**Folding camera drone with stabilised camera mount**

**Who and why**
- Film crews and surveyors who already own a full-frame DSLR and want it in the air, steady, from a car boot.
- We are a specialist maker. Our dealers fit and balance each customer's camera and repair crash damage with hand tools.

**What it must do**
- Carry 1.6 kg: camera and wide zoom, held by the tripod thread (ISO 1222) and hot shoe (ISO 518).
- Hover 15 minutes on 1,066 W, from the 22.2 V packs dealers stock.
- Turn the camera round without ever unwinding, and tilt it from level to straight down, both at 75°/s.
- Keep the horizon level while the aircraft leans 25° any way.
- Send the live picture to the ground.
- Lose any one motor and still hold height, attitude and heading.

**Size and mass**
- Take-off mass: 11 kg at most.
- Across the turning blades: 1.7 m at most.
- Folded: within 1,300 × 500 × 550 mm, by hand, without tools.

**Fits with**
- The camera mount hangs on the trade's usual pair of 12 mm rails at 155 mm centres.
- Flight electronics can be set up from a 12 V bench supply with the rotors dead.

**Use**
- Dry weather; take-off from grass sloping up to 15°.
- A 3 g landing jolt does no damage.

**Volume and cost**
- 200 a year.
- Cost to make: under €3,500 without camera.

**Making**
- Our shop saws, turns, mills, routes, laser-cuts, bends, welds and prints. Suppliers cover castings, forgings, plastic and rubber mouldings, composites, extrusions, springs, circuit boards and plating.

---

**What one dead motor asks for**

At the 11 kg limit the rotors carry 108 N. Motor loss settles their number. Four rotors cannot stay level on three. With six, the rotor opposite the dead one must stop and the other four carry 27 N each, with nothing left to correct heading. With eight, lift, balance and heading can all be held with no rotor above about 19 N. Six larger propellers would hover on less power, but they fail this test, so I take eight.

A 1.7 m circle would admit 460 mm propellers, but the longer arms would fold to about 1,290 mm of the 1,300 allowed. I choose 406 mm propellers on a 1,100 mm motor circle, a choice that the mass summed in the check below overturns. Neighbouring tips pass 1,100 × sin 22.5° − 406 = 15 mm apart.

Each motor gives a peak of 0.58 N m at 6,000 rpm, or 364 W. At a figure of merit of 0.6 that lifts about 25 N, or 20 kg for all eight. A 4114 outrunner of 320 rpm/V drives each propeller directly, through a 40 A controller.

**Hover power and the pack**

At 8.9 kg the ideal hover power is 8 × 64 = 512 W. Dividing by 0.6 for the propeller and 0.8 for the motor gives about 1,066 W, or 48 A. A 16 Ah pack used to 80 % then lasts 16 minutes.

**Arms that fold flat**

Arms folding downwards would reach about 500 mm below a hub that stands only 385 mm high. Arms that come off would need plugging in before every flight. So the arms swing in their own plane between two 2 mm plates, 34 mm apart. Front and rear arms turn 19°, side arms 56°, until all lie nearly fore and aft.

Each arm turns on shoulder screws, one in each plate. A second clamp 40 mm further out carries a wing screw through the top plate, and a guide screw in a curved slot of the lower plate whose ends stop the arm. Folded arms are locked by the same wing screws in parking holes.

The arm tubes are 25 mm outside with a 1 mm wall, in T300 carbon and epoxy. On a side arm, 25 N at 449 mm from the lock clamp makes 11 N m. Over a section modulus of 435 mm³ that is 26 MPa, and the tip rises about 1.5 mm.

**Blades that stow along the arm**

Each blade turns on an M3 screw held in two bars, and a foam holder keeps the pair folded. The hub screws stand beside the upper bar, so a balanced propeller comes off whole.

**Camera in front, battery behind**

Under the centre, the camera would see the front propellers' far edge 27° above its axis. Moved 125 mm forward, it sees them at 33°. The price is balance: about 3.4 kg of gimbal at 125 mm against 2.0 kg of pack at 170 mm leaves the centre of mass some 10 mm forward, which the rotors trim.

Both hang on the 12 mm rails. The legs are fixed, because retracting ones would add two drives to a tight cost. The skids stand 414 mm apart, which keeps the folded width at 440 mm. The lens front clears the ground by 30 mm as it tilts down. At 11 kg and 3 g each leg takes 162 N at 106 mm, or 40 MPa, and up to twice that if one skid lands first.

**A gimbal without gears**

Geared servos have backlash, which shows in the picture, so all three axes are direct drive in the order pan, roll, tilt. The moving masses below are estimates.

- **Pan:** 2.9 kg at a 100 mm radius, brought to 75°/s in 0.2 s, needs 0.19 N m. The motor is rated 0.42.
- **Roll:** 2.3 kg at 75 mm, moved as briskly, needs 0.08 N m of 0.42.
- **Tilt:** 1.8 kg at 60 mm needs 0.04 N m of 0.31, plus 0.04 if balance is 2 mm out.

The tilt axis lies 34 mm ahead of the pan axis to balance the links behind it. Without that offset, a 25° lean would load pan with 2.9 × 9.81 × 0.034 × sin 25° = 0.41 N m, nearly the whole rating.

Pan and roll carry their load overhung, so their bearings stand 20 mm apart. The cradle is borne at both ends. Dealers balance it by sliding the camera 2 mm ahead or 8 mm back, the wings 4 mm up or down, and the yoke tube 5 mm either way.

Eight hollow silicone dampers of about 5.3 N/mm each carry some 3.3 kg, which bounces at 18 Hz. Hovering rotors shake at 67 Hz, and about a thirteenth of that passes through.

**Wires through turning joints**

A capsule slip ring lets pan turn without end. Eight thin wires for supply, data and video run through the hollow shafts. Inside each arm run a 16 AWG pair and a signal pair, ending in plugs.

One distribution board feeds all eight arms. Its main supply has no fuse, which could stop every rotor in the air. Each arm therefore has its own quick 30 A fuse on the board, above the 22 A its motor may draw, so that a short burns no lead and costs one rotor. It must blow before the pack's protection cuts off all eight, which has to be tested with every pack that dealers stock. Two gold contacts take the bench supply, and a diode keeps the pack off them.

**Shapes the shop can make 200 times**

The cost aim rules out a moulded carbon shell, whose moulds would be spread over only 200 aircraft a year. Plates are routed flat and tubes sawn square. Clamps, mounts and gimbal links are milled from 6061 aluminium, and housings and shafts are turned.

Moulds are kept for what repeats or needs its shape. The 3,200 blades a year are glass-filled nylon with a 0.7 mm trailing edge, so that it fills. Leg tees, dampers and skid caps are moulded too. The few covers and saddles are printed in nylon.

Motors, controllers, radios, bearings, slip ring, pack and fasteners are bought.

**Building and mending it**

Rails, leg brackets and posts go on the lower plate first. Finished arms follow, then the top plate and power hub. The aircraft is laid on its motors on a surface plate, with equal rings under them to clear their shafts and the hub. This sets them all upright before the mounts are tightened. Legs, gimbal, battery and propellers come last. Arms and legs are held by screws and clamps, and the arms unplug once the power hub is lifted.

**Check against the brief**

- **Payload and camera fixings:** met for 1.6 kg, with bodies whose hot shoe stands 112 to 122 mm above their base. Plain holes in the lens ring would fit 118 mm only, so the top bar's screws sit in upright slots. A bar 14 mm longer would swing past the pan arm with as little as 5 mm to spare even before it is raised; this one keeps 10 mm at its highest. Dealers have to tell us whether the slots cover their customers' cameras; a body beyond them needs its own lens ring.
- **Hover time and power:** missed as drawn, and still to be tested. At 8.9 kg they are 16 minutes and about 1,066 W, with no margin on power. A piece-by-piece sum runs to 9.9 kg with the 1.43 kg camera and lens drawn, so 10.1 kg with 1.6, which would miss both at about 13 minutes and 1,290 W. Propellers must grow to 460 mm and lighter milled parts bring the mass to 9.4 kg, longer arms included: 1,290 × 406/460 × (9.4/10.1)^1.5 = 1,022 W. Electronics add 6 W and the gimbal up to 29 W, 1,057 W in all. That is 1 % inside the limit on assumed efficiencies, so mass and hover power must be measured. Still to be worked out are blade pivots and foam holders that stow the larger blades along the arm, and where the milled parts can lose at least 0.7 kg.
- **Mass:** met by that sum, 10.1 kg of the 11 allowed, to be confirmed on the scales.
- **Camera movement:** met. Pan is endless, tilt goes 115° down and 30° up, and roll 40° each way, so a level view holds through 25° any way. With a tilt stop at 90°, a view straight down would fall short by any lean back from the way the camera faces, so the stop stands at 90 + 25 = 115°. There the lens is still more than 25 mm from the yoke. The idler arm is relieved by 1 mm, because with the wings set low a cheek screw's head would strike it at about 112°. Pan and tilt are laid out for 90°/s.
- **Live picture:** provided; range to be tested.
- **Motor loss:** peak thrust suffices, also with 460 mm propellers, from which the same motor torque draws 25 × 406/460 = 22 N against the 19 needed at 11 kg. The rated 0.45 N m, which the motors can keep up, gives 19.4 N as drawn but only 17 N with the larger propellers, enough for about 9.8 kg; anything heavier needs stronger motors. To be tested in flight.
- **Span:** met, 1,506 mm as drawn. The 460 mm propellers take it to 1,236 + 460 = 1,696 mm, close to the limit, with 1,236 × sin 22.5° − 460 = 13 mm between tips.
- **Folded size:** met, about 1,150 × 440 × 440 mm, or under 470 high with the tray straps standing. The 460 mm propellers take the length to about 1,290 mm, to be checked once they are drawn.
- **Folding by hand:** met, but eight loose wing screws can be lost; a way to tether them must be designed.
- **Rails:** met, 12 mm at 155 mm.
- **Bench set-up:** met; the contacts accept 7 to 25 V.
- **15° slope:** met by estimate. With the centre of mass near 290 mm high, it tips at about 35°.
- **3 g landing:** to be tested. The dampers should fold at about 3.3 g; if they fold sooner, they need thicker walls.
- **Dry weather:** met; nothing is sealed against rain.
- **Hand-tool repair:** met. Arms, legs and propellers come off with screws and plugs. A new motor alone would need soldering, and a surface plate to set it upright. So spare arms leave our shop whole, with motor, controller, leads and plugs, and with the motor set upright to the arm's clamps in a jig. Between the hub's plates a lock clamp 41 mm wide has 0.1 mm of play, which tilts the motor by 0.14° at most. Spare skids come glued into their tees. The price is that a dead motor costs the dealer an arm, which comes back to us for mending.
- **Cost:** not shown; the parts list has to be priced against the €3,500. Flat plates, sawn tubes, fixed legs and few moulds serve it.

Weak spots remain. At 17 mm and level, the front propellers enter the top of the picture, and more so as the nose drops. The 460 mm ones will reach further in, to about 28° above the lens axis, and shake at about 54 Hz, of which the dampers pass an eighth. The legs show in sideways shots. We have to ask film crews whether they can work with both; if not, the camera must hang lower, and the legs be longer and retract. The aircraft does not hold position by itself; a socket is ready for a satellite mast. Adrift on a lost radio link it could hit someone, so every aircraft must carry the receiver and fly home by it. Still to be worked out are a mast high enough to keep its compass clear of the battery leads, and the cable's way out of the hub past the folding arms.

The satellite receiver, the larger propellers with their longer arms and the lighter parts are not in the model that follows. I hold back its release for these three, for the other points left open above, for a measured hover and for the test of the arm fuses.

design.py (build123d, millimetres) builds the pieces and their assembly, and ends with product, the parts list, where each made piece names the folder of its shop programs. Its other words: bodies: what moves as one, the first standing still; joins: how the copies of a body hold; joints: a tree, each at 0 in the pose drawn; stops: copies that meet at the end of a range; order: each copy with the way it comes from, and how far; show: about six seconds of the product at work; yearly: how many are made in a year; spec: the ratings, loads, sizes and flows of such a product; drives: what moves each axis; tools: tool points with their payload; balances: it walks, flies, swims or balances; harnesses: wires and cables with their ends, holds and runs, cut to length. Part 1 of 4:

FILE: design.py
"""Folding octocopter, 1100 mm between opposite motors, with a three-axis gimbal for a full-frame DSLR."""
import math

from build123d import *


# ---- Fastener sizes
PITCH = {2: 0.4, 2.5: 0.45, 3: 0.5, 4: 0.7}
CLEAR = {2: 2.2, 2.5: 2.7, 3: 3.3, 4: 4.2}
SLIT = 1  # saw cut of every clamp
LEAD_IN = 0.4
COUNTERBORE = {2.5: 5, 3: 6}

# ---- Hub
SPAN = 1100
ARM_Z = 385
PLATE = 2
GAP = 34
LOW_Z = ARM_Z - GAP / 2 - PLATE
TOP_Z = ARM_Z + GAP / 2
DECK_Z = TOP_Z + PLATE
TOP_QUARTER = [(100, 0, 4), (113, 30, 6), (96, 74, 8), (80, 89, 12), (70, 124, 12), (58, 139, 20), (34, 152, 40), (0, 157, 120)]
LOW_QUARTER = [(106, 0, 0), (106, 40, 30), (96, 106, 8), (70, 127, 20), (38, 149, 30), (0, 154, 120)]
TOP_WINDOW = [(32, 52, 4), (19, 72, 4)]
TOP_SLOT = (34, 112, 15, 5)  # x, y, length, width
POST_D, POST_THREAD = 6, 8
POSTS = [(0, -120), (0, 120)]
LEAD_Y, BUS_HOLE_Y, GROMMET_HOLE, GROMMET_BORE = 35, -66, 18, 14  # the battery leads and the gimbal cable pass here
MAST_PROFILE = [(1.65, 0), (5, 0), (5, 8), (7, 10), (7, 15), (5.5, 17), (3.25, 17), (3.25, 4), (1.65, 4)]
TRAY_X, TRAY_LIFT, TRAY_T = 58, 22, 1.5
TRAY_QUARTER = [(36, 9, 3), (29, 14, 2), (29, 57, 6)]
TRAY_FEET = [(0, 46), (0, -46), (30, 0)]
TRAY_SLOT_Y, TRAY_TIE = 30, (21, 33)

# ---- Power hub
FRAME_T = 5
FRAME_QUARTER = [(35, 0, 0), (35, 22, 6), (39, 30, 4), (39, 55, 3), (19, 89, 3)]
FRAME_WINDOW = [(22, 54, 4), (15, 66, 4)]
FRAME_SCREW, BROACH_HOLE = (10, 81), 4.2
FRAME_POCKET, BOARD_SEAT = (32.5, 42, 20, 6.5), 1  # x, y, length, width
GUARD_H, GUARD_WALL, GUARD_LIP, GUARD_RIB = 3.2, 1.2, 2, (-36, 62)
POWER_T = 2
POWER_QUARTER = [(31, 51), (18, 71)]
POWER_SCREW = (26.5, 40)
XT30_PITCH, XT30_HOLE, LEAD_PAD_HOLE = 5, 1.8, 5.3
END_SOCKET, SIDE_SOCKET = (10, 58), (18, 12)  # where the arms are plugged in
CONTACT_X, CONTACT_Y, PIN_THREAD = 11.5, -46, 7.5
PIN_PROFILE = [(0, 0), (5, 0), (5, 2), (6.5, 2), (6.5, 3.5), (3.25, 3.5), (3.25, 10), (3, 10.5), (3, 26), (2, 27), (0, 27)]  # 6 mm bullet
SOCKET_PROFILE = [(0, 0), (5, 0), (5, 2), (6.5, 2), (6.5, 3.5), (3.5, 3.5), (3.5, 10.5), (3, 11), (0, 11)]

# ---- Arms: x runs outward along the tube's axis
TUBE_D, TUBE_WALL = 25, 1
TUBE_BORE = TUBE_D + 0.05
SIDE_ARM, END_ARM = 489, 455  # from the pivot to the motor
END_SPLAY = 24.5  # front and rear arms, from the centre line
SIDE_FOLD, END_FOLD = 56, 19
CLAMP_H = GAP - 0.1
CLAMP_HALF = [(-21, 5, 1), (-14.5, 5, 3.1), (-13, 10, 3), (-7, CLAMP_H / 2, 2)]  # ear and shoulder
PINCH_Y, EAR_Z = -18.3, 5
LOCK_HALF, LOCK_PINCH_Y, PARK_Y = [(-23.5, EAR_Z, 1), (-16, EAR_Z, 2.1), (-16, CLAMP_H / 2, 0.5)], -20.5, -12.5  # ear, and the thread that holds a folded end arm
PIVOT_BACK, TUBE_START, PIVOT_FRONT = -5, 5, 17
WIRE_BORE, MOUNT_WIRE_BORE = 16, 12
LOCK_X, LOCK_Y, LOCK_T = 40, 21, 9
SHOULDER_D, SHOULDER_L = 5, 2.2
KNOB_L, KNOB_OUT = 8, 12 * 360  # its thread, and the turns that bring it out of the top plate

# ---- Motor mount, about the motor's axis
MOUNT_BACK, TUBE_END, MOUNT_FRONT = -71, -30, -27
MOUNT_HALF, MOUNT_LOW, RIDGE_HALF, RIDGE_TOP = 16.5, -14.5, 8.5, 18
NOSE_LOW, NOSE_TOP, RECESS_Z = -9, 1, -7.5
MOUNT_PLAN = [(MOUNT_BACK, MOUNT_HALF, 1), (-66, MOUNT_HALF, 1), (-64, 14.5, 5.5), (-43, 14.5, 5.5), (-41, MOUNT_HALF, 1), (17, MOUNT_HALF, 4), (23, 9, 3.2), (28, 8, 1.5), (28, 2.2, 1), (23, 2.2, 2.1)]
RECESS = [(MOUNT_FRONT, 9, 3.2), (-7, 9, 1), (-7, 20, 0), (7, 20, 0), (7, 9, 1), (20.5, 9, 3.2)]  # controller's room and its air windows
VENTS_X, VENT_PITCH = -49.5, 8.5
WAIST_L, WAIST_HALF, WAIST_Z = 28, 7, 13  # the ridge is relieved between the pinch screws
MOUNT_PINCH_X, MOUNT_PINCH_Z = (-67.5, -31.5), 15
MOTOR_SQUARE = 25  # four M3 in the motor's base
MOTOR_SCREW_Z = -5.5
TIE_SCREW, TIE_T = (-35.5, 13), 1.5
MOTOR_Z = NOSE_TOP + PLATE
BELL_D, MOTOR_H, MOTOR_BASE_D, MOTOR_SHAFT = 50, 34, 43, 4
STATOR_D, STATOR_H, STATOR_Z = 41, 14, 8
MOTOR_BEARINGS_Z = (2, 21)  # 4 x 9 x 4
ESC = (32, 16, 6)
ESC_X = 2

# ---- Propeller
PROP_D, PROP_PITCH = 406, 140  # 16 x 5.5 inch
BLADE_PIVOT, HUB_SCREW = 26, 6
BAR_T, BAR_W, WASHER_T, ROOT_T, ROOT_D = 3, 9, 0.5, 4, 12
HOLDER_D, BRIDGE_W, EDGE_BEVEL = 19, 6, 0.8
BLADE_L = PROP_D / 2 - BLADE_PIVOT
BLADE_NECK = 9
BLADE_ROWS = [(30, 34, 3.2), (65, 30, 2.7), (100, 25, 2.2), (140, 19, 1.7), (BLADE_L, 13, 1.2)]  # from the pivot, width, thickness
BLADE_EDGE = 0.7  # the thinnest trailing edge that filled nylon fills
CAMBER = 0.05  # of the chord
AEROFOIL = [(0.025, 0.44), (0.1, 0.78), (0.3, 1), (0.5, 0.88), (0.75, 0.53), (1, 0)]  # NACA four-digit form: share of the chord, share of the thickness
STOW, OVER_FOLD = 96.5, 126.5  # from straight out to stowed, and the other way until the blade meets its hub
SEAT_Z = MOTOR_Z + MOTOR_H
BLADE_Z = SEAT_Z + BAR_T + WASHER_T + ROOT_T / 2
BRIDGE_Z = BLADE_Z + ROOT_T / 2 + WASHER_T
FOAM_T, FOAM_OFF = 15, 115
FOAM_HALF = [(8, -5, 0), (10, -17, 3), (16, -23, 4), (26, -12, 14), (29, 6, 14), (24, 20, 2), (27, 27, 2), (25, 33, 2), (29, 44, 3), (17, 56, 5)]
FOAM_X = [-139, -116, -110, -137, -137, -146, -119, -124]

# ---- Landing gear
LEG_LEAN, SKID_X, SKID_Z, LEG_TOP_Z = 17.5, 207, 13, 350
SKID_D, SKID_L = 16, 450
LEG_FOOT = 9  # from the skid's axis to the leg tube's end
LEG_L = round((LEG_TOP_Z - SKID_Z) / math.cos(math.radians(LEG_LEAN)) - LEG_FOOT)
SOCKET_R, SOCKET_L, SOCKET_EAR, SOCKET_EAR_T, RAIL_ROOM = 15, 48, -23, 12, 6
LEG_PINCH = [(-19, -42), (-19, -26)]
LEG_SCREWS = [(x, y) for x in (-14, 0) for y in (-11, 11)]  # from above the leg tube's end
BULKHEAD_WEB, BULKHEAD_FOOT = [(72, 3, 1), (99, 3, 1)], [(72, 3, 1), (83, 15, 4), (105, 15, 3)]  # braces each leg against the top plate
BULKHEAD_T, BULKHEAD_SCREWS = 7, (76, 95.5)
SAW_D, LEG_SLIT_END = 50, (-35, -22)
TEE_L, TEE_H, TEE_WALL, TEE_GAP, TEE_FLANGE = 50, 36, 2.5, 0.2, 3
TEE_SCREWS = [(x, y) for x in (-19.5, 19.5) for y in (15, 27)]
SLEEVE_D, SLEEVE_WALL, SLEEVE_L, SLEEVE_Y = 26, 5.2, 56, 134
CAP_DEPTH, CAP_PARTING = 27, 20
CAP_PROFILE = [(7.9, 0), (9.5, 0), (11, 4), (11.8, CAP_PARTING), (11.6, 22), (10.2, 22), (10, 28, 4), (6.5, 32, 4), (0, 32), (0, CAP_DEPTH), (7.7, CAP_DEPTH)]

# ---- Rails and battery
RAIL_D, RAIL_L, RAIL_SPACING = 12, 450, 155  # the 155 mm gimbal rail interface
RAIL_FRONT, RAIL_DROP, RAIL_BORE = -219, 20, RAIL_D + 0.05
RAIL_Z = LOW_Z - RAIL_DROP
HANGER_Y, HANGER_T, HANGER_BORE, HANGER_SCREW = 98, 6, 16, 7
GROMMET_LIP, COLLAR_D, COLLAR_T = 1.5, 24, 8  # a collar on each side of the rear hangers keeps the rails from sliding
BATTERY = (76, 190, 66)
BATTERY_Y, CLIP_Y, STRAP_Y = 170, 45, 28
BATTERY_TRAY_Z = RAIL_Z - RAIL_DROP - PLATE
BATTERY_PLUG = (14, -22)  # x, and z from the pack's top
POLE_D, POLE_L, POLE_DEPTH, POLE_NOSES = 13, 18, 12, (11, 10)  # plus and minus differ, so that they can't be swapped
END_STOP, END_STOP_SCREW, GRIP_PAD = (30, 6, 14), 9, (60, 20, 1.5)
END_STOP_Y = (BATTERY[1] + END_STOP[1]) / 2 + 0.5
STRAP_W, STRAP_T = 16, 1.5
STRAP_Z = TRAY_T + STRAP_T + 0.1
FRONT_LOOP = [(-44, STRAP_Z, 2.5), (-45, 9, 3), (-18, 21, 60), (46, 23, 28), (68, -2, 14), (60, -15, 7), (46, -14, 10), (36, STRAP_Z, 6)]
REAR_LOOP = [(-60, STRAP_Z, 3), (-44, 23, 30), (-14, 32, 40), (36, 20, 20), (48, STRAP_Z, 5)]

# ---- Avionics
CONTROLLER, CONTROLLER_Y, PAD_T = (26, 46, 9), -3, 2
RADIO, RADIO_DROP, SADDLE_H, RADIO_TIE_Y = (22, 32, 8), 86, 14, 11  # transmitter and receiver ride behind one leg each, their aerials well clear of the carbon
WHIP_L, AERIAL_REACH = 80, 32

# ---- Gimbal suspension, about the pan axis
PAN_Y, PAN_ANGLE, TILT_Z = -125, -3, 146
PAN_SET = 34  # the tilt axis lies so far ahead, which balances the links about the pan axis
ADAPTER_Y, ADAPTER_T, ADAPTER_DROP, ADAPTER_EAR = 86, 10, 38, 4.5
ADAPTER_SCREWS, ADAPTER_PINCH = (-1, 11), 12.8
CARRIER_Z = RAIL_Z - ADAPTER_DROP - PLATE
DAMPER_H, DAMPER_NECK, DAMPER_BORE, DAMPER_WALL = 15, 9, 4.5, 1.5
BALL_D, BALL_ROUND = 21, 7  # a damper's two cones meet at this diameter, and are rounded
BALL_WALL = 2.5  # thick enough not to fold in a turn or a climb
DAMPER_FOOT = 14  # the lower neck is wide, so that the ball strips off its core
DAMPERS = [(69, 50), (52, 63)]
FLOAT_Z = CARRIER_Z + PLATE + DAMPER_H
FLOAT_QUARTER = [(53, 18, 5), (79, 44, 6), (79, 62, 8), (68, 80, 6), (50, 80, 8), (40, 73, 6), (37, 54, 3)]
CARRIER_HALF = [(42, 52, 4), (60, 39, 6), (82, 36, 4), (82, -36, 4), (60, -39, 6), (42, -56, 8), (42, -70, 8), (62, -78, 4), (62, -91, 2), (94, -91, 2), (94, 91, 2), (62, 91, 2), (62, 76, 4)]

# ---- Gimbal motors: z runs from the housing's floor toward its cap
POD_D, POD_FLOOR, NECK_L, NECK_D, SHOULDER_NECK_D = 59, 4, 13, 26, 43
LONG_NECK, PAN_SHOULDER, ROLL_SHOULDER = 22, 13, 11  # pan and roll carry their load overhung, on bearings 20 apart
TILT_STEP, TILT_BAND = (53, 8), (12, 22, 0.5)  # diameter and length; from, to and depth
LONG_STACK, SHORT_STACK, STACK_Z, END_TURNS = 14, 10, 9, 4
STACK_D, STACK_BORE, AIR_GAP, ROTOR_BORE = 50, 35, 0.6, 26
BEARING_BORE, BEARING_D, BEARING_W, BEARING_LAND, LIP, LIP_D = 12, 21, 5, 14.5, 1, 18.5  # 6801
BEARING_SEAT, JOURNAL = BEARING_D + 0.02, BEARING_BORE - 0.03  # slip fits for a retaining compound: a press would bind these thin rings
SPACER_L, LONG_SPACER_L = (neck + POD_FLOOR - LIP - 2 * BEARING_W for neck in (NECK_L, LONG_NECK))
SHAFT_BORE, SHAFT_END, FLAT_Z, FLAT_W, FLAT_AF = 8, -21, -17.5, 4.5, 11
LINK_Z, BOSS_L = -14, 2  # the driven link's face, and its boss up to the bearing
LONG_LINK_Z, LONG_SHAFT_END, SHIM_T = -LONG_NECK - 1, -38, 1  # on pan and roll a shim and a wave washer stand for the boss
COTTER_Z, COTTER_W, COTTER_FLOOR = -33.5, 3.5, 5  # one pinch screw of the link lies in this notch, and keys the shaft along and about its axis
COTTER_R, COTTER_SEAT = COTTER_FLOOR + 1.55, 7
MAGNET_D, MAGNET_BORE, MAGNET_T, MAGNET_SEAT = 20, 14, 4, 1
HALL_R = MAGNET_D / 2 + 0.3  # where the axial field is strongest, about 100 mT in the sensor
FACE_R, CAP_R, FLANGE_R, FLANGE_T = 16, 27.3, 34, 4.5
CAP_H, CAP_ROOM, CAP_LOBE, NOTCH_W, CAP_DIMPLE = 7, 5.8, 3, 15.5, 4
CAP_GAP = 0.2  # to the rim, so that the cap bears on the thinnest drive board
DRIVE_D, DRIVE_HOLE, BOARD_T, DRIVE_SOCKETS = 53, 13, 1.6, (20.5, -19.5)
PHASE_R, PHASE_ANGLES = 21, (204, 214, 224)
RING_EAR = 10  # screws of the slip ring's flange
PAN_Z, ROLL_Y, TILT_X = 307, 154, 88

# ---- Gimbal links, about the point where the roll and tilt axes cross
HUB_D, HUB_T, HUB_SCREWS, HUB_COUNTERBORE = 42, 11, [(5.5, 16.4), (-5.5, 16.4)], 6
ARM_TOP = PAN_Z + LINK_Z - HUB_T - TILT_Z
LINK_T, PAN_ARM_W, COVER_T, CHANNEL_DEPTH = 8, 20, 1.5, 13.5
ARM_FRONT, ARM_END = PAN_SET - 19, ROLL_Y - ROLL_SHOULDER - LINK_T
PAN_ARM = [(ARM_FRONT, ARM_TOP, 1), (87, ARM_TOP, 30), (ARM_END, 88, 10), (ARM_END, 42, 1), (115, 42, 5), (115, 78, 14), (78, 114, 14), (ARM_FRONT, 114, 5)]  # behind the hub
CHANNEL = [(PAN_SET - 5, 116, 3.1), (88, 116, 14), (124, 80, 6), (124, 71, 3.1), (132.5, 71, 3.1), (132.5, 81, 3.1), (91, 122.5, 20), (PAN_SET - 5, 122.5, 3.1)]  # no wider than the cable needs
ARM_PINCH = [(PAN_SET - COTTER_R, PAN_Z + COTTER_Z - TILT_Z), (PAN_SET - 14, ARM_TOP - 6)]
COVER_SCREWS, ARM_SCREWS_Z, ARM_WIRE_Z = [(ARM_FRONT + 6, 119.5), (76, 129.5), (120, 52)], (47, 57), 76
BUSH_L = 12  # rubber bushes line the cable's holes
ROLL_RANGE, TILT_UP, TILT_DOWN = 40, 30, 115  # straight down, and 25 more for the aircraft's lean
YOKE_Y, YOKE_D, YOKE_HALF, YOKE_PINCH, YOKE_BOSS = 105, 20, 13, 14.5, 22
BLOCK_W, YOKE_SEAT, YOKE_HOLE, ROLL_TRIM = 32, 6, 9, 5  # the tube slides so far each way, to balance roll
SHAFT_PINCH, SHAFT_SLIT_END = [(COTTER_R, ROLL_Y + COTTER_Z - YOKE_Y), (11.5, 21.5)], (28, 13)
BLOCK_PINCH, BLOCK_FRONT = (-13, -6.5), [(-8.5, YOKE_HALF, 4), (-16.5, -1, 4), (-16.5, -YOKE_HALF, 0.5)]  # low and sloped, to clear the eyecup at full tilt
YOKE_BORE, HUB_BORE = YOKE_D + 0.05, BEARING_BORE  # slip fits on bought tube and on the bearings' journals
IDLER_X = -121
ROLL_PIN_D, TILT_PIN_D, PIN_PRESS, TILT_STOP_R = 6, 4, 0.03, 15  # ground m6 pins in reamed holes, 0.02 to 0.04 tight
ROLL_STOP_Z = (YOKE_HALF + ROLL_PIN_D / 2) / math.cos(math.radians(ROLL_RANGE))
CHEEK_T, CHEEK_R = 7, 19
RIGHT_CHEEK_X = TILT_X + LINK_Z - CHEEK_T
LEFT_CHEEK_X = IDLER_X - LIP + BOSS_L + CHEEK_T

# ---- Cradle, about the lens axis
CAMERA_BACK, CAMERA_DROP = 10, 5  # the tilt axis passes through the loaded cradle's centre of mass
SLIDE_AHEAD, SLIDE_BACK, HEIGHT_TRIM = 2, 8, 4  # to balance tilt, the camera slides on its shelf, and the wings up or down on the cheeks
WING_Y, WING_T, WING_H, WING_GAP, WING_SCREW_Z = -35, 6, 34, 42, 8
RING_T, RING_BORE, RING_SCREW_X, RING_SCREW_PITCH = 5, 86, 48.5, 10
RING_HALF = [(24, -54, 20), (54, -22, 20), (54, 28, 14), (9, 72, 8), (9, 87, 2)]
CAMERA_LOW, SHOE_Z, SHOE_Y, TRIPOD_Y, MOUNT_Y = -42, 76, 36, 27, -18
BAR_SECTION, BAR_END, BAR_SCREW_X = (16, 6), 52, 4
SHOE_LOWER, SHOE_HIGHER = 6, 4  # the top bar moves so far on the lens ring, for bodies of other heights
SHOE_W, SHOE_SLOT, SHOE_MOUTH = 18.6, 2, 12.5  # accessory shoe to ISO 518: width and height under its lips, and the gap between them
SHOE_L, SHOE_WALL = 20, 1
SHOE_FOOT, SHOE_NECK = (18.2, 18, 1.9), (12, 0.7)  # the shoe nut is a foot for the ISO 518 shoe
SHOE_BOSS_D, SHOE_BOSS_H, BAR_GROOVE = 8, 2.7, (8.3, 2)  # its tapped boss runs in a groove under the top bar
SHELF_W, SHELF_T, SHELF_END, SHELF_SCREW_X = 40, 7, 45, 14
TRIPOD_PROUD, TRIPOD_SOCKET = 4.5, 5.5  # ISO 1222
SENSOR, SENSOR_Y, SENSOR_SCREWS, LID_SCREW_Y, LID_H = (33, 34), -9, [(-13, -13.5), (-13, 13.5)], 23, 8
SENSOR_SOCKETS = (-3.1, 6.1)

# ---- Supply, and the pins of the plugs
VOLTS, HOVER_AMPS, CLIMB_AMPS = 22.2, 6, 11  # for each rotor
BUS = ["VAUX", "VAUX", "GND", "GND", "CANH", "CANL", "VIDEO", "VIDEO_RETURN"]
BUS_INLET = BUS[:2] * 2 + BUS[2:4] * 2 + BUS[4:]  # all four supply pairs are wired on the pan board only, which takes the current of three axes
CONTROLLER_FEED, AUXILIARY_FEED = ["+5V", "GND", "VSENSE"], BUS_INLET[:8] + ["VTX", "GND"]
WINDING_OHMS = 12
GIMBAL_AMPS, ONWARD_AMPS = 3, 1.9  # at peak torque from an empty pack: for all three axes, and for roll and tilt

X, Y, Z = Vector(1, 0, 0), Vector(0, 1, 0), Vector(0, 0, 1)
BASE = (Align.CENTER, Align.CENTER, Align.MIN)
HANG = (Align.CENTER, Align.CENTER, Align.MAX)


# ---- Sketch and feature helpers
def polar(r, angle):
    return r * math.cos(math.radians(angle)), r * math.sin(math.radians(angle))


def four(x, y):
    return [(x, y), (-x, y), (-x, -y), (x, -y)]


def left_right(half):
    """A half outline and its image across x = 0."""
    return half + [(-p[0], *p[1:]) for p in half[::-1] if p[0]]


def up_down(half):
    """A half outline and its image across y = 0."""
    return half + [(p[0], -p[1], *p[2:]) for p in half[::-1] if p[1]]


def all_round(quarter):
    return up_down(left_right(quarter))


def outline(corners):
    """A polygon; a corner's third number is its radius."""
    turn = sum(a[0] * b[1] - a[1] * b[0] for a, b in zip(corners, corners[1:] + corners[:1]))
    with BuildSketch() as sketch:
        Polygon(*[p[:2] for p in (corners if turn > 0 else corners[::-1])], align=None)
        for p in corners:
            if len(p) > 2 and p[2]:
                fillet(sketch.vertices().sort_by_distance((p[0], p[1], 0))[0], p[2])
    return sketch.sketch


def lathe(profile):
    """The half section of a round piece, from (radius, z) corners."""
    return Plane.XZ * outline(profile)


def seat(at, way=Z):
    return Plane(at, z_dir=way).location


def hole(at, way, d, depth, lead_in=0):
    with Locations(seat(at, way)):
        Cylinder(d / 2, depth, align=BASE, mode=Mode.SUBTRACT)
        if lead_in:
            Cone(d / 2 + lead_in, d / 2, lead_in, align=BASE, mode=Mode.SUBTRACT)


def tapped(at, way, m, depth):
    """A blind thread, drilled three pitches deeper."""
    hole(at, way, m, depth)
    hole(at, way, m - PITCH[m], depth + 3 * PITCH[m])


def pinch(at, way, m, reach):
    """A clamp screw's hole, from the middle of the slit: clear toward the head, tapped through beyond."""
    hole(at, way, CLEAR[m], reach)
    hole(at, -way, m, reach)


def set_screw_holes(at, way, reach):
    """Two opposite M3 holes onto a shaft's flats, tapped next to the bore."""
    for side in (way, -way):
        hole(at, side, 3, reach)
        if reach > YOKE_HALF:
            hole(Vector(at) + side * YOKE_HALF, side, CLEAR[3], reach - YOKE_HALF)


def shaft_flats(z):
    with Locations((FLAT_AF / 2 + 1, 0, z), (-FLAT_AF / 2 - 1, 0, z)):
        Box(2, BEARING_BORE, FLAT_W, mode=Mode.SUBTRACT)


def tube(d, wall, length):
    with BuildPart() as part:
        with BuildSketch():
            Circle(d / 2)
            Circle(d / 2 - wall, mode=Mode.SUBTRACT)
        extrude(amount=length)
    return part.part


# ---- Where the arms lie: 1 is front left, and the numbers run anticlockwise seen from above
class Arm:
    def __init__(self, number):
        self.number = number
        x, y = polar(SPAN / 2, -157.5 + 45 * number)
        self.end = abs(y) > abs(x)
        self.way = 1 if x * y > 0 else -1  # the way it folds
        self.heading = math.copysign(90, y) - self.way * END_SPLAY if self.end else math.degrees(math.atan2(y, x))
        self.length, self.fold = (END_ARM, END_FOLD) if self.end else (SIDE_ARM, SIDE_FOLD)
        self.spin = 1 if number % 2 else -1
        self.tip = Pos(x, y, ARM_Z) * Rot(0, 0, self.heading)
        self.root = self.tip * Pos(-self.length, 0, 0)
        self.clamps = self.root * Rot(0 if self.way > 0 else 180, 0, 0)
        self.pivot = tuple(self.root.position)[:2]
        self.lock = tuple((self.clamps * Pos(LOCK_X, LOCK_Y, 0)).position)[:2]
        self.parked = tuple((self.clamps * Rot(0, 0, self.fold) * Pos(LOCK_X, PARK_Y if self.end else LOCK_Y, 0)).position)[:2]
        self.pinch = tuple((self.clamps * Pos(LOCK_X, LOCK_PINCH_Y, 0)).position)[:2]
        self.socket = [math.copysign(*pair) for pair in zip(END_SOCKET if self.end else SIDE_SOCKET, (x, y))]
        self.blades = [self.tip * Pos(0, side * BLADE_PIVOT, BLADE_Z) * Rot(0, 0, side * (90 + STOW)) for side in (1, -1)]


ARMS = [Arm(number) for number in range(1, 9)]

# ---- Hub
BULKHEAD_HOLES = [(side * x, 0) for side in (1, -1) for x in BULKHEAD_SCREWS]
LEAD_HOLES = [(side * BATTERY_PLUG[0], LEAD_Y) for side in (1, -1)]


def make_top_plate():
    with BuildPart() as plate:
        extrude(outline(all_round(TOP_QUARTER)), PLATE)
        extrude(outline(all_round(TOP_WINDOW)), PLATE, mode=Mode.SUBTRACT)
        with BuildSketch():
            with Locations(four(*TOP_SLOT[:2])):
                SlotOverall(*TOP_SLOT[2:])
            with Locations([arm.pivot for arm in ARMS]):
                Circle(SHOULDER_D / 2)
            with Locations([arm.lock for arm in ARMS]):
                Circle(CLEAR[4] / 2)
            with Locations([arm.pinch for arm in ARMS if arm.way > 0]):  # a driver reaches the lock clamps' screws in the closed hub
                Circle(CLEAR[3] / 2)
            with Locations([arm.parked for arm in ARMS]):  # each knob locks its folded arm here
                Circle(CLEAR[4] / 2)
            with Locations(four(*FRAME_SCREW)):
                Circle(BROACH_HOLE / 2)
            with Locations(POSTS + BULKHEAD_HOLES + [(side * (TRAY_X + x), y) for side in (1, -1) for x, y in TRAY_FEET]):
                Circle(CLEAR[3] / 2)
        extrude(amount=PLATE, mode=Mode.SUBTRACT)
    return plate.part


LEG_TOP_X = SKID_X - (LEG_TOP_Z - SKID_Z) * math.tan(math.radians(LEG_LEAN))
LEG_HOLES = [(side * (LEG_TOP_X + x), y) for side in (1, -1) for x, y in LEG_SCREWS]
HANGER_HOLES = [(x + dx, y) for x, y in four(RAIL_SPACING / 2, HANGER_Y) for dx in (HANGER_SCREW, -HANGER_SCREW)]
CLIP_HOLES = [p for dx in ADAPTER_SCREWS for p in four(RAIL_SPACING / 2 + dx, CLIP_Y)]
ADAPTER_HOLES = [p for dx in ADAPTER_SCREWS for p in four(RAIL_SPACING / 2 + dx, ADAPTER_Y)]
DAMPER_HOLES = [p for spot in DAMPERS for p in four(*spot)]


def make_lower_plate():
    reach, lead = math.hypot(LOCK_X, LOCK_Y), math.degrees(math.atan2(LOCK_Y, LOCK_X))
    with BuildPart() as plate:
        extrude(outline(all_round(LOW_QUARTER)), PLATE)
        with BuildSketch():
            for arm in ARMS:  # the ends of each slot stop the arm, spread and folded
                with BuildLine(mode=Mode.PRIVATE):
                    track = CenterArc(arm.pivot, reach, arm.heading + arm.way * (lead + arm.fold / 2) - arm.fold / 2, arm.fold)
                SlotArc(track, SHOULDER_D + 0.1)
            with Locations([arm.pivot for arm in ARMS]):
                Circle(SHOULDER_D / 2)
            with Locations(POSTS + LEG_HOLES + HANGER_HOLES + [arm.pinch for arm in ARMS if arm.way < 0]):
                Circle(CLEAR[3] / 2)
            with Locations(LEAD_HOLES + [(0, BUS_HOLE_Y)]):
                Circle(GROMMET_HOLE / 2)
        extrude(amount=PLATE, dir=Z, mode=Mode.SUBTRACT)
    return plate.part


def make_hub_post():
    with BuildPart() as post:
        Cylinder(POST_D / 2, GAP, align=BASE)
        chamfer(post.edges().filter_by(GeomType.CIRCLE), 0.3)
        tapped((0, 0, 0), Z, 3, POST_THREAD)
        tapped((0, 0, GAP), -Z, 3, POST_THREAD)
    return post.part


def make_mast_socket():
    with BuildPart() as socket:
        revolve(lathe(MAST_PROFILE), Axis.Z)
    return socket.part


def make_equipment_tray():
    with BuildPart() as tray:
        extrude(outline(all_round(TRAY_QUARTER)), TRAY_T)
        with BuildSketch():
            with Locations((0, TRAY_SLOT_Y), (0, -TRAY_SLOT_Y)):
                SlotOverall(23, 3.4)
            with Locations(four(3, 10)):
                SlotOverall(13, 2.4, rotation=90)
            for x, y in four(*TRAY_TIE):
                with Locations((x, y)):
                    SlotOverall(STRAP_W + 2, 2.4, rotation=90)
                with Locations((x + math.copysign(1, x), y)):
                    Circle(2)
            with Locations(TRAY_FEET + [(-TRAY_FEET[2][0], 0)]):
                Circle(CLEAR[3] / 2)
        extrude(amount=TRAY_T, mode=Mode.SUBTRACT)
    return tray.part


def frame_window(grow):
    with BuildSketch(mode=Mode.PRIVATE) as window:
        add(outline(all_round(FRAME_WINDOW)))
        offset(amount=grow)
    return window.sketch


def make_power_frame():
    with BuildPart() as frame:
        extrude(outline(all_round(FRAME_QUARTER)), FRAME_T)
        extrude(outline(all_round(FRAME_WINDOW)), FRAME_T, mode=Mode.SUBTRACT)
        extrude(outline(all_round(TOP_WINDOW)), BOARD_SEAT, mode=Mode.SUBTRACT)  # locates the board
        extrude(frame_window(GUARD_LIP + 0.3), BOARD_SEAT + GUARD_WALL, mode=Mode.SUBTRACT)  # clamps the cover's lip
        with BuildSketch(Plane.XY.offset(FRAME_T)):
            with Locations(four(*FRAME_POCKET[:2])):
                SlotOverall(*FRAME_POCKET[2:], rotation=90)
        extrude(amount=-1.5, mode=Mode.SUBTRACT)
        for x, y in four(*FRAME_SCREW):
            hole((x, y, 0), Z, CLEAR[3], FRAME_T)
        for x, y in four(*POWER_SCREW):
            hole((x, y, 0), Z, 2.5, FRAME_T)
    return frame.part


def make_power_board():
    with BuildPart() as board:
        extrude(outline(all_round(POWER_QUARTER)), POWER_T)
        for x, y in four(*POWER_SCREW):
            hole((x, y, 0), Z, CLEAR[2.5], POWER_T)
        for x in (CONTACT_X, -CONTACT_X):
            hole((x, CONTACT_Y, 0), Z, 4.3, POWER_T)
        for side in (0.5, -0.5):
            for x, y in four(END_SOCKET[0] + side * XT30_PITCH, END_SOCKET[1]) + four(SIDE_SOCKET[0], SIDE_SOCKET[1] + side * XT30_PITCH):
                hole((x, y, 0), Z, XT30_HOLE, POWER_T)
        for x, y in LEAD_HOLES:
            hole((x, y, 0), Z, LEAD_PAD_HOLE, POWER_T)
    return board.part


def make_board_cover():
    """Fills the frame's window, over the live solder joints."""
    contacts, collar = left_right([(CONTACT_X, CONTACT_Y)]), max(r for r, _ in PIN_PROFILE) + 0.3
    with BuildPart() as cover:
        extrude(frame_window(GUARD_LIP), GUARD_WALL)
        extrude(frame_window(-0.3), GUARD_H)
        extrude(frame_window(-0.3 - GUARD_WALL), GUARD_H - GUARD_WALL, mode=Mode.SUBTRACT)
        with Locations(contacts):
            Cylinder(collar + GUARD_WALL, GUARD_H, align=BASE)
            Cylinder(collar, GUARD_H, align=BASE, mode=Mode.SUBTRACT)
        with BuildSketch(Plane.XY.offset(GUARD_H)):
            SlotCenterPoint((0, sum(GUARD_RIB) / 2), (0, GUARD_RIB[1]), 3)
        extrude(amount=1.5)
    return cover.part


def make_contact_pin():
    with BuildPart() as pin:
        revolve(lathe(PIN_PROFILE), Axis.Z)
        tapped((0, 0, 0), Z, 4, PIN_THREAD)
    return pin.part


def make_contact_stud():
    """Its thread takes the screw of an M4 ring terminal from above."""
    with BuildPart() as stud:
        revolve(lathe(SOCKET_PROFILE), Axis.Z)
        hole((0, 0, 0), Z, 4, SOCKET_PROFILE[-1][1])
    return stud.part


# ---- Arms
def make_side_arm_tube():
    return tube(TUBE_D, TUBE_WALL, SIDE_ARM - TUBE_START + TUBE_END)


def make_end_arm_tube():
    return tube(TUBE_D, TUBE_WALL, END_ARM - TUBE_START + TUBE_END)


PIVOT_PINCH_X = (TUBE_START + PIVOT_FRONT) / 2 + 1


def make_pivot_clamp():
    section = up_down(CLAMP_HALF + [(7, CLAMP_H / 2, 2), (14.5, 7, 6)])
    with BuildPart() as clamp:
        extrude(Plane.YZ.offset(PIVOT_BACK) * outline(section), PIVOT_FRONT - PIVOT_BACK)
        extrude(outline([(PIVOT_BACK, 10), (3, 16), (PIVOT_FRONT, 16), (PIVOT_FRONT, -22), (7, -22), (PIVOT_BACK, -10)]), GAP, both=True, mode=Mode.INTERSECT)
        hole((PIVOT_FRONT, 0, 0), -X, TUBE_BORE, PIVOT_FRONT - TUBE_START, LEAD_IN)
        hole((PIVOT_BACK, 0, 0), X, WIRE_BORE, PIVOT_FRONT - PIVOT_BACK, LEAD_IN)
        hole((0, 0, -GAP / 2), Z, 4, GAP)
        with Locations((0, PINCH_Y, 0)):
            Box(2 * GAP, TUBE_D, SLIT, mode=Mode.SUBTRACT)
        pinch((PIVOT_PINCH_X, PINCH_Y, 0), Z, 2.5, EAR_Z)
    return clamp.part


def make_lock_clamp():
    column = [(7, CLAMP_H / 2, 2), (12, 9, 2.1), (LOCK_Y - 4.5, 9, 2.1), (LOCK_Y - 4.5, CLAMP_H / 2, 0.5), (LOCK_Y + 4, CLAMP_H / 2, 0.5)]
    with BuildPart() as clamp:
        extrude(Plane.YZ * outline(up_down(LOCK_HALF + column)), LOCK_T / 2, both=True)
        hole((LOCK_T / 2, 0, 0), -X, TUBE_BORE, LOCK_T, LEAD_IN)
        hole((0, LOCK_Y, -GAP / 2), Z, 4 - PITCH[4], GAP)
        for side in (Z, -Z):
            hole(Vector(0, LOCK_Y, 0) + side * CLAMP_H / 2, -side, 4, 9)
            tapped(Vector(0, PARK_Y, 0) + side * CLAMP_H / 2, -side, 4, 7)
        with Locations((0, LOCK_PINCH_Y, 0)):
            Box(GAP, TUBE_D, SLIT, mode=Mode.SUBTRACT)
        pinch((0, LOCK_PINCH_Y, 0), Z, 2.5, EAR_Z)
    return clamp.part


def make_motor_mount():
    shoulder = [(RIDGE_HALF, RIDGE_TOP + 1), (RIDGE_HALF, 15, 5.5), (MOUNT_HALF + 1, 5), (MOUNT_HALF + 1, RIDGE_TOP + 1)]
    with BuildPart() as mount:
        extrude(Plane.XY.offset(MOUNT_LOW) * outline(up_down(MOUNT_PLAN)), RIDGE_TOP - MOUNT_LOW)
        with Locations((MOUNT_FRONT, 0, NOSE_TOP)):
            Box(60, 40, 20, align=(Align.MIN, Align.CENTER, Align.MIN), mode=Mode.SUBTRACT)
        with Locations((MOUNT_FRONT, 0, NOSE_LOW)):
            Box(60, 40, 20, align=(Align.MIN, Align.CENTER, Align.MAX), mode=Mode.SUBTRACT)
        for side in (1, -1):
            extrude(Plane.YZ.offset(MOUNT_BACK) * outline([(side * p[0], *p[1:]) for p in shoulder]), MOUNT_FRONT - MOUNT_BACK, mode=Mode.SUBTRACT)
        extrude(Plane.XY.offset(RECESS_Z) * outline(up_down(RECESS)), NOSE_TOP - RECESS_Z, mode=Mode.SUBTRACT)
        hole((MOUNT_BACK, 0, 0), X, TUBE_BORE, TUBE_END - MOUNT_BACK, LEAD_IN)
        hole((TUBE_END, 0, 0), X, MOUNT_WIRE_BORE, 7)
        with BuildSketch(Plane.XY.offset(RIDGE_TOP)):
            with Locations((VENTS_X, 0)):
                with GridLocations(VENT_PITCH, 0, 4, 1):
                    SlotOverall(11, 4.4, rotation=90)
        extrude(amount=-8, mode=Mode.SUBTRACT)
        with BuildSketch(Plane.XY.offset(WAIST_Z)):
            with Locations(up_down([(VENTS_X, WAIST_HALF + 6)])):
                SlotOverall(WAIST_L + 4, 12)
        extrude(amount=RIDGE_TOP - WAIST_Z, mode=Mode.SUBTRACT)
        with Locations((VENTS_X, 0, NOSE_TOP + 1)):
            Box(50, SLIT, RIDGE_TOP, align=BASE, mode=Mode.SUBTRACT)
        for x in MOUNT_PINCH_X:
            pinch((x, 0, MOUNT_PINCH_Z), Y, 2.5, MOUNT_HALF)
            hole((x, RIDGE_HALF - 0.5, MOUNT_PINCH_Z), Y, COUNTERBORE[2.5], 8)
        for x, y in four(MOTOR_SQUARE / 2, MOTOR_SQUARE / 2):
            hole((x, y, NOSE_LOW), Z, CLEAR[3], NOSE_TOP - NOSE_LOW)
            hole((x, y, NOSE_LOW), Z, COUNTERBORE[3], MOTOR_SCREW_Z - NOSE_LOW)
        for side in (1, -1):
            tapped((TIE_SCREW[0], side * TIE_SCREW[1], MOUNT_LOW), Z, 2.5, 5.5)
    return mount.part


def make_motor_plate():
    with BuildPart() as plate:
        extrude(outline(up_down([(MOUNT_FRONT + 2, MOUNT_HALF, 2), (-10, 23, 6), (15, 23, 5), (25, 8, 5)])), PLATE)
        with BuildSketch():
            Circle(5)
            with GridLocations(MOTOR_SQUARE, MOTOR_SQUARE, 2, 2):
                Circle(CLEAR[3] / 2)
        extrude(amount=PLATE, mode=Mode.SUBTRACT)
    return plate.part


def make_tie_plate():
    with BuildPart() as plate:
        extrude(outline(up_down([(-89, 17, 2), (-83, 17, 2), (-80, 14.5, 2), (-44, 14.5, 2), (-41, 17, 2), (-19, 17, 2)])), TIE_T)
        with BuildSketch():
            with Locations((-76, 0), (-55, 0)):
                RectangleRounded(17, 22, 3)
            with Locations((TIE_SCREW[0], TIE_SCREW[1]), (TIE_SCREW[0], -TIE_SCREW[1])):
                Circle(CLEAR[2.5] / 2)
            with Locations((-24, 0)):
                SlotOverall(22, 3.4, rotation=90)
        extrude(amount=TIE_T, mode=Mode.SUBTRACT)
    return plate.part


# ---- Propellers
def make_blade_holder():
    with BuildPart() as holder:
        with BuildSketch() as plan:
            SlotCenterToCenter(2 * BLADE_PIVOT, BAR_W, rotation=90)
            Circle(HOLDER_D / 2)
            fillet(plan.vertices().filter_by(lambda v: 1 < abs(v.Y) < BLADE_PIVOT - 1), 5)
        extrude(amount=BAR_T)
        hole((0, 0, 0), Z, MOTOR_SHAFT, BAR_T)
        for side in (1, -1):  # the hub screws stand beside the bridge, so that the propeller comes off whole
            hole((side * HUB_SCREW, 0, 0), Z, 3.1, BAR_T)
            hole((0, side * BLADE_PIVOT, 0), Z, 3.1, BAR_T)
    return holder.part


def make_blade_bridge():
    with BuildPart() as bridge:
        with BuildSketch() as plan:
            Rectangle(BRIDGE_W, 2 * BLADE_PIVOT)
            with Locations((0, BLADE_PIVOT), (0, -BLADE_PIVOT)):
                Circle(BAR_W / 2)
            fillet(plan.vertices().filter_by(lambda v: abs(v.Y) < BLADE_PIVOT - 1), 5)
        extrude(amount=BAR_T)
        chamfer(bridge.edges().group_by(Axis.Z)[-1], EDGE_BEVEL)
        Cylinder(2.75, ROOT_T + 2 * WASHER_T, align=HANG)
        for y in (-BLADE_PIVOT, BLADE_PIVOT):
            hole((0, y, 0), Z, 3.1, BAR_T)
    return bridge.part


def blade_slope(x, hand):
    """Rise of the chord for each mm across, at x from the pivot: constant pitch."""
    return hand * PROP_PITCH / (2 * math.pi * (x + BLADE_PIVOT))


def blade_section(x, width, thickness, hand):
    """A cambered aerofoil with a round nose and a hollow underside."""
    def spot(share, height):
        y = hand * width * (0.5 - share)
        return y, y * blade_slope(x, hand) + 4 * CAMBER * width * share * (1 - share) + height

    upper, lower = ([spot(share, side * (thickness * form + BLADE_EDGE * share ** 2)) for share, form in AEROFOIL] for side in (0.5, -0.5))
    with BuildSketch(Plane.YZ.offset(x)) as section:
        with BuildLine():
            Spline(*upper[::-1])
            Bezier(upper[0], spot(-AEROFOIL[0][0], 0), lower[0])
            Spline(*lower)
            Line(lower[-1], upper[-1])
        make_face()
    return section.sketch


def blade(hand):
    sections = [blade_section(*row, hand) for row in BLADE_ROWS]
    with BuildPart() as part:
        with BuildSketch():
            Circle(ROOT_D / 2)
            Rectangle(BLADE_NECK, ROOT_D, align=(Align.MIN, Align.CENTER))
            Circle(1.6, mode=Mode.SUBTRACT)
        extrude(amount=ROOT_T / 2, both=True)
        loft([part.faces().sort_by(Axis.X)[-1], sections[0]], ruled=True)
        loft(sections)
    return part.part


def make_blade_ccw():
    return blade(1)


def make_blade_cw():
    return blade(-1)


def make_foam_holder():
    with BuildPart() as holder:
        extrude(outline(left_right(FOAM_HALF)), FOAM_T)
        with BuildSketch():
            Circle(TUBE_D / 2 - 0.3)
            with Locations((0, BLADE_Z + 0.3)):
                SlotOverall(46, 4)
                with GridLocations(36, 0, 2, 1):
                    SlotOverall(11, 6.5)
            Rectangle(0.4, BLADE_Z, align=(Align.CENTER, Align.MIN))  # the beam's way into the blades' slot
        extrude(amount=FOAM_T, mode=Mode.SUBTRACT)
    return holder.part


# ---- Landing gear
LEG_FACE = Rot(0, LEG_LEAN, 0) * Pos(0, 0, LOW_Z - LEG_TOP_Z)  # the lower plate's underside, seen from the leg


def make_leg_bracket():
    with BuildPart() as bracket:
        with BuildSketch() as section:
            Circle(SOCKET_R)
            Rectangle(-SOCKET_EAR, SOCKET_EAR_T, align=(Align.MAX, Align.CENTER))
            fillet(section.vertices().filter_by(lambda v: -SOCKET_R < v.X < 0), 6.5)
        extrude(amount=-SOCKET_L)
        Box(2 * SOCKET_R, 2 * SOCKET_R, 30, align=BASE)
        with Locations((-SOCKET_R, 0, 0)):
            Box(SOCKET_R, 2 * SOCKET_R, 2 * RAIL_ROOM, align=(Align.MAX, Align.CENTER, Align.CENTER), mode=Mode.SUBTRACT)  # room for the rail
        split(bisect_by=Plane(LEG_FACE), keep=Keep.BOTTOM)
        hole((0, 0, -SOCKET_L), Z, TUBE_BORE, SOCKET_L, LEAD_IN)
        hole((0, 0, 0), Z, WIRE_BORE, 30)
        with BuildSketch(Plane.XZ):
            with Locations((LEG_SLIT_END[0], LEG_SLIT_END[1] - SOCKET_L / 2)):
                SlotCenterToCenter(SOCKET_L, SAW_D, rotation=90)
        extrude(amount=SLIT / 2, both=True, mode=Mode.SUBTRACT)
        for x, z in LEG_PINCH:
            pinch((x, 0, z), -Y, 3, SOCKET_R)
            hole((x, 0.5 - SOCKET_EAR_T / 2, z), -Y, COUNTERBORE[3], SOCKET_R)
        for x, y in LEG_SCREWS:
            tapped((LEG_FACE * Pos(x, y)).position, -Plane(LEG_FACE).z_dir, 3, 8)
    return bracket.part


def make_leg_bulkhead():
    with BuildPart() as bulkhead:
        extrude(outline(up_down(BULKHEAD_FOOT)), BULKHEAD_T)
        extrude(outline(up_down(BULKHEAD_WEB)), GAP)
        with Locations((TRAY_X + TRAY_FEET[2][0], 0, GAP)):
            Box(8, 8, 2.5, align=HANG, mode=Mode.SUBTRACT)  # head of the tray's screw
        for x in BULKHEAD_SCREWS:
            tapped((x, 0, GAP), -Z, 3, 7.5)
        for x, y in LEG_SCREWS:
            hole((LEG_TOP_X + x, y, 0), Z, CLEAR[3], BULKHEAD_T)
    return bulkhead.part


def make_leg_tube():
    return tube(TUBE_D, TUBE_WALL, LEG_L)


def make_skid_tube():
    return tube(SKID_D, TUBE_WALL, SKID_L)


def tee_room():
    """The two tubes' beds in a tee: the skid lies along x, the leg along y."""
    with BuildPart() as room:
        Cylinder(SKID_D / 2 + 0.05, 2 * TEE_L, rotation=(0, 90, 0))  # with room for the adhesive
        with Locations(seat((0, 0, 0), Y)):
            Cone(6, TUBE_D / 2, LEG_FOOT, align=BASE)
        with Locations(seat((0, LEG_FOOT, 0), Y)):
            Cylinder(TUBE_D / 2, TEE_L, align=BASE)
    return room.part


def make_tee_half():
    r = TUBE_D / 2 + TEE_WALL
    with BuildPart() as tee:
        Cylinder(SKID_D / 2 + TEE_WALL, TEE_L + 2, rotation=(0, 90, 0))
        revolve(outline([(0, -1), (8.5, -1), (r, 8), (r, 32), (r + 0.6, 33), (r + 0.6, TEE_H + 1), (0, TEE_H + 1)]), Axis.Y)
        extrude(outline(left_right([(24, 0), (24, 31.5, 4)])), TEE_FLANGE)
        with BuildSketch(Plane.XY.offset(TEE_GAP)):
            Rectangle(TEE_L, 2 * TEE_H)
        extrude(amount=20, taper=1.5, mode=Mode.INTERSECT)
        add(tee_room(), mode=Mode.SUBTRACT)
        for x, y in TEE_SCREWS:
            hole((x, y, 0), Z, CLEAR[3], TEE_FLANGE)
    return tee.part


def make_skid_sleeve():
    return tube(SLEEVE_D, SLEEVE_WALL, SLEEVE_L)


def make_skid_cap():
    with BuildPart() as cap:
        revolve(lathe(CAP_PROFILE), Axis.Z)
    return cap.part


# ---- Rails and what hangs on them
def make_rail():
    return tube(RAIL_D, TUBE_WALL, RAIL_L)


def make_rail_hanger():
    with BuildPart() as hanger:
        extrude(outline(left_right([(11, -11, 10.5), (11, RAIL_DROP, 0.5)])), HANGER_T / 2, both=True)
        hole((0, 0, HANGER_T / 2), -Z, HANGER_BORE, HANGER_T, LEAD_IN)
        for x in (HANGER_SCREW, -HANGER_SCREW):
            tapped((x, RAIL_DROP, 0), -Y, 3, 7.5)
    return hanger.part


def make_battery_tray():
    with BuildPart() as tray:
        extrude(outline(all_round([(52, 30, 8), (94, 37, 4), (94, 53, 4), (34, 62, 10), (20, END_STOP_Y + 6, 4)])), PLATE)
        with BuildSketch():
            with Locations(CLIP_HOLES + four(END_STOP_SCREW, END_STOP_Y)):
                Circle(CLEAR[3] / 2)
            with Locations(four((BATTERY[0] + STRAP_T) / 2, STRAP_Y)):
                SlotOverall(STRAP_W + 5, 3.4, rotation=90)
            RectangleRounded(56, 28, 6)
        extrude(amount=PLATE, mode=Mode.SUBTRACT)
    return tray.part


def make_battery_stop():
    with BuildPart() as stop:
        with BuildSketch():
            RectangleRounded(*END_STOP[:2], 1.5)
        extrude(amount=-END_STOP[2])
        for x in (END_STOP_SCREW, -END_STOP_SCREW):
            tapped((x, 0, 0), -Z, 3, 7.5)
    return stop.part

def rail_clamp(drop):
    """A slit eye on a rail, with a foot for the plate that hangs `drop` below it."""
    section = [(-6, -drop, 0.5), (16, -drop, 0.5), (16, ADAPTER_EAR, 0.5), (8.5, ADAPTER_EAR, 3.2), (5, 9, 5), (-9, 9, 8.5), (-9, -5, 6), (-6, -10, 3.2)]
    with BuildPart() as clamp:
        extrude(outline(section), ADAPTER_T / 2, both=True)
        hole((0, 0, ADAPTER_T / 2), -Z, RAIL_BORE, ADAPTER_T, LEAD_IN)
        with Locations((ADAPTER_PINCH, 0, 0)):
            Box(20, SLIT, ADAPTER_T, mode=Mode.SUBTRACT)
        hole((ADAPTER_PINCH, 0, 0), Y, CLEAR[2.5], ADAPTER_EAR)
        tapped((ADAPTER_PINCH, 0, 0), -Y, 2.5, 7)
        for x in ADAPTER_SCREWS:
            tapped((x, -drop, 0), Y, 3, 7.5)
    return clamp.part


def make_rail_adapter():
    return rail_clamp(ADAPTER_DROP)


def make_tray_clamp():
    return rail_clamp(RAIL_DROP)


def make_radio_saddle():
    with BuildPart() as saddle:
        with BuildSketch(Plane.XY.offset(SADDLE_H)):
            RectangleRounded(*RADIO[:2], 1.5)
        extrude(amount=-5.5)
        Cylinder(TUBE_D / 2, RADIO[1], rotation=(90, 0, 0), mode=Mode.SUBTRACT)
    return saddle.part


def make_carrier_plate():
    with BuildPart() as plate:
        extrude(outline(left_right(CARRIER_HALF)), PLATE)
        with BuildSketch():
            with Locations(DAMPER_HOLES):
                Circle(DAMPER_FOOT / 2)
            with Locations(ADAPTER_HOLES):
                Circle(CLEAR[3] / 2)
        extrude(amount=PLATE, mode=Mode.SUBTRACT)
    return plate.part


def make_floating_plate():
    with BuildPart() as plate:
        extrude(outline(all_round(FLOAT_QUARTER)), PLATE)
        with BuildSketch():
            Circle(POD_D / 2 + 0.15)
            with Locations(DAMPER_HOLES):
                Circle(DAMPER_NECK / 2)
            with PolarLocations(FLANGE_R, 4, 45):
                Circle(CLEAR[3] / 2)
        extrude(amount=PLATE, mode=Mode.SUBTRACT)
    return plate.part


def damper_hollow(reach):
    """The inside of a damper, from the top down, as far as `reach` each way."""
    top, mouth = DAMPER_H / 2, DAMPER_FOOT / 2 - DAMPER_WALL
    return [(DAMPER_BORE / 2, reach), (DAMPER_BORE / 2, top), (4, top - 1), (BALL_D / 2 - BALL_WALL, 0, BALL_ROUND - BALL_WALL), (mouth, -top), (mouth, -reach)]


def make_damper():
    """A hollow ball of 40 Shore A, about 5.3 N/mm: on eight the gimbal sinks 0.7 mm and bounces at 18 Hz, against the rotors' 67."""
    top, neck, foot = DAMPER_H / 2, DAMPER_NECK / 2, DAMPER_FOOT / 2
    lip, tip = top + PLATE, top + PLATE + DAMPER_WALL
    outside = [(foot + 2, -tip, 0.8), (foot + 2, -lip), (foot, -lip), (foot, -top), (foot + 1, -top), (BALL_D / 2, 0, BALL_ROUND),
               (neck + 1.5, top), (neck, top), (neck, lip), (neck + 2, lip), (neck + 2, tip, 0.8)]
    with BuildPart() as damper:
        revolve(lathe(outside + damper_hollow(tip)), Axis.Z)
    return damper.part


# ---- Gimbal motors
def rim_z(stack):
    """The housing's rim, 1 mm above the windings."""
    return STACK_Z + stack + END_TURNS + 1


def housing(stack, neck, body):
    """`body` is the outside, from the pilot up to the rim."""
    r, top, bore, pilot = POD_D / 2, rim_z(stack), STACK_D / 2 + 0.025, NECK_D / 2 - 0.03
    outside = [(pilot - 0.5, -neck), (pilot, 0.5 - neck), (pilot, body[0][1]), *body, (r, top - 0.4), (r - 0.4, top)]
    inside = [(bore + 0.3, top), (bore, top - 0.3), (bore, STACK_Z), (bore - 0.9, STACK_Z), (bore - 0.9, POD_FLOOR), (BEARING_SEAT / 2 + LEAD_IN, POD_FLOOR),
              (BEARING_SEAT / 2, POD_FLOOR - LEAD_IN), (BEARING_SEAT / 2, LIP - neck), (LIP_D / 2, LIP - neck), (LIP_D / 2, -neck)]
    with BuildPart() as part:
        revolve(lathe(outside + inside), Axis.Z)
        for angle in (60, 180, 300):
            tapped((*polar(CAP_R, angle), top), -Z, 2, 6)
    return part.part


def shouldered(length):
    neck, r = SHOULDER_NECK_D / 2, POD_D / 2
    return [(neck - 0.5, -length), (neck, 0.5 - length), (neck, 0), (r - 1, 0), (r, 1)]


def make_pan_housing():
    r, z = POD_D / 2, FLOAT_Z - PAN_Z
    with BuildPart() as part:
        add(housing(LONG_STACK, LONG_NECK, shouldered(PAN_SHOULDER) + [(r, z - FLANGE_T), (FLANGE_R + 4, z - FLANGE_T), (FLANGE_R + 4, z), (r, z)]))
        for angle in range(45, 360, 90):
            hole((*polar(FLANGE_R, angle), z), -Z, 3, FLANGE_T)
    return part.part


def make_roll_housing():
    with BuildPart() as part:
        add(housing(LONG_STACK, LONG_NECK, shouldered(ROLL_SHOULDER)))
        for angle in range(45, 360, 90):
            tapped((*polar(FACE_R, angle), -ROLL_SHOULDER), Z, 2.5, 6)
    return part.part


def make_tilt_housing():
    r, (step_d, step_l), (start, end, depth) = POD_D / 2, TILT_STEP, TILT_BAND
    body = [(step_d / 2 - 1, 0), (step_d / 2, 1), (step_d / 2, step_l), (r - 0.4, step_l), (r, step_l + 0.4), (r, start), (r - depth, start), (r - depth, end), (r, end)]
    with BuildPart() as part:
        add(housing(SHORT_STACK, NECK_L, body))
        for angle in range(45, 360, 90):
            hole((*polar(FACE_R, angle), 0), Z, 2.5, POD_FLOOR)
    return part.part


def shaft_top(stack):
    return STACK_Z + stack - 1


def shaft(stack, end):
    r, drum, top, pocket = JOURNAL / 2, ROTOR_BORE / 2 - 0.02, shaft_top(stack), MAGNET_D / 2 + 0.03
    outside = [(r - 0.5, end), (r, end + 0.5), (r, POD_FLOOR), (BEARING_LAND / 2, POD_FLOOR), (BEARING_LAND / 2, POD_FLOOR + 1), (drum + 1.5, POD_FLOOR + 1),
               (drum + 1.5, STACK_Z - 2), (drum, STACK_Z - 2), (drum, top - 0.5), (drum - 0.5, top)]
    inside = [(pocket + 0.3, top), (pocket, top - 0.3), (pocket, top - MAGNET_SEAT), (8, top - MAGNET_SEAT), (8, STACK_Z), (SHAFT_BORE / 2, STACK_Z - 2), (SHAFT_BORE / 2, end)]
    with BuildPart() as part:
        revolve(lathe(outside + inside), Axis.Z)
    return part.part


def make_long_shaft():
    with BuildPart() as part:
        add(shaft(LONG_STACK, LONG_SHAFT_END))
        with Locations((COTTER_FLOOR + 1, 0, COTTER_Z)):
            Box(2, BEARING_BORE, COTTER_W, mode=Mode.SUBTRACT)
    return part.part


def make_short_shaft():
    with BuildPart() as part:
        add(shaft(SHORT_STACK, SHAFT_END))
        shaft_flats(FLAT_Z)
    return part.part


def make_bearing_spacer():
    return tube(BEARING_D - 0.1, 1.2, SPACER_L)


def make_long_spacer():
    return tube(BEARING_D - 0.1, 1.2, LONG_SPACER_L)


def lobed_disc(d, lobe, corner):
    """A disc that gives way to the three screws of a motor's cap."""
    with BuildSketch() as disc:
        Circle(d / 2)
        with PolarLocations(CAP_R, 3, 60):
            Circle(lobe, mode=Mode.SUBTRACT)
        if corner:
            fillet(disc.vertices().filter_by(lambda v: abs(v.Y) > 0.1 and abs(math.hypot(v.X, v.Y) - d / 2) < 0.01), corner)
    return disc.sketch


def make_motor_cap():
    with BuildPart() as cap:
        Cylinder(POD_D / 2, CAP_H, align=BASE)
        chamfer(cap.edges().sort_by(Axis.Z)[-1], LEAD_IN)
        extrude(lobed_disc(DRIVE_D + 0.3, CAP_LOBE, 2.1), BOARD_T - CAP_GAP, mode=Mode.SUBTRACT)  # clamps and clocks the drive board
        extrude(lobed_disc(DRIVE_D - 2.5, CAP_LOBE, 2.1), CAP_ROOM, mode=Mode.SUBTRACT)
        with Locations((POD_D / 2, 0, 0)):
            Box(14, NOTCH_W, CAP_ROOM, align=BASE, mode=Mode.SUBTRACT)
        with PolarLocations(CAP_R, 3, 60):
            Cylinder(CLEAR[2] / 2, CAP_H, align=BASE, mode=Mode.SUBTRACT)
        hole((0, 0, CAP_H), -Z, CAP_DIMPLE, 0.4)
    return cap.part


def make_drive_board():
    with BuildPart() as board:
        extrude(lobed_disc(DRIVE_D, CAP_LOBE + 0.15, 2.1), BOARD_T)
        hole((0, 0, 0), Z, DRIVE_HOLE, BOARD_T)
        for y in (RING_EAR, -RING_EAR):
            hole((0, y, 0), Z, CLEAR[2], BOARD_T)
        for angle in PHASE_ANGLES:
            hole((*polar(PHASE_R, angle), 0), Z, 1.15, BOARD_T)
    return board.part


# ---- Gimbal links
def make_pan_hub():
    """A cup round the housing's pilot, whose floor carries the bearings' wave washer."""
    r, cup, bore, floor = HUB_D / 2, NECK_D / 2 + 0.5, HUB_BORE / 2 + 0.15, LONG_LINK_Z - LINK_Z
    with BuildPart() as hub:
        revolve(lathe([(bore, -HUB_T), (r - 1, -HUB_T), (r, 1 - HUB_T), (r, -0.6), (r - 0.6, 0), (cup + 0.3, 0), (cup, -0.3), (cup, floor), (bore + 0.3, floor), (bore, floor - 0.3)]), Axis.Z)
        for x, y in HUB_SCREWS:
            hole((x, y, 0), -Z, CLEAR[2.5], HUB_T)
            hole((x, y, 0), -Z, COUNTERBORE[2.5], HUB_COUNTERBORE)
    return hub.part
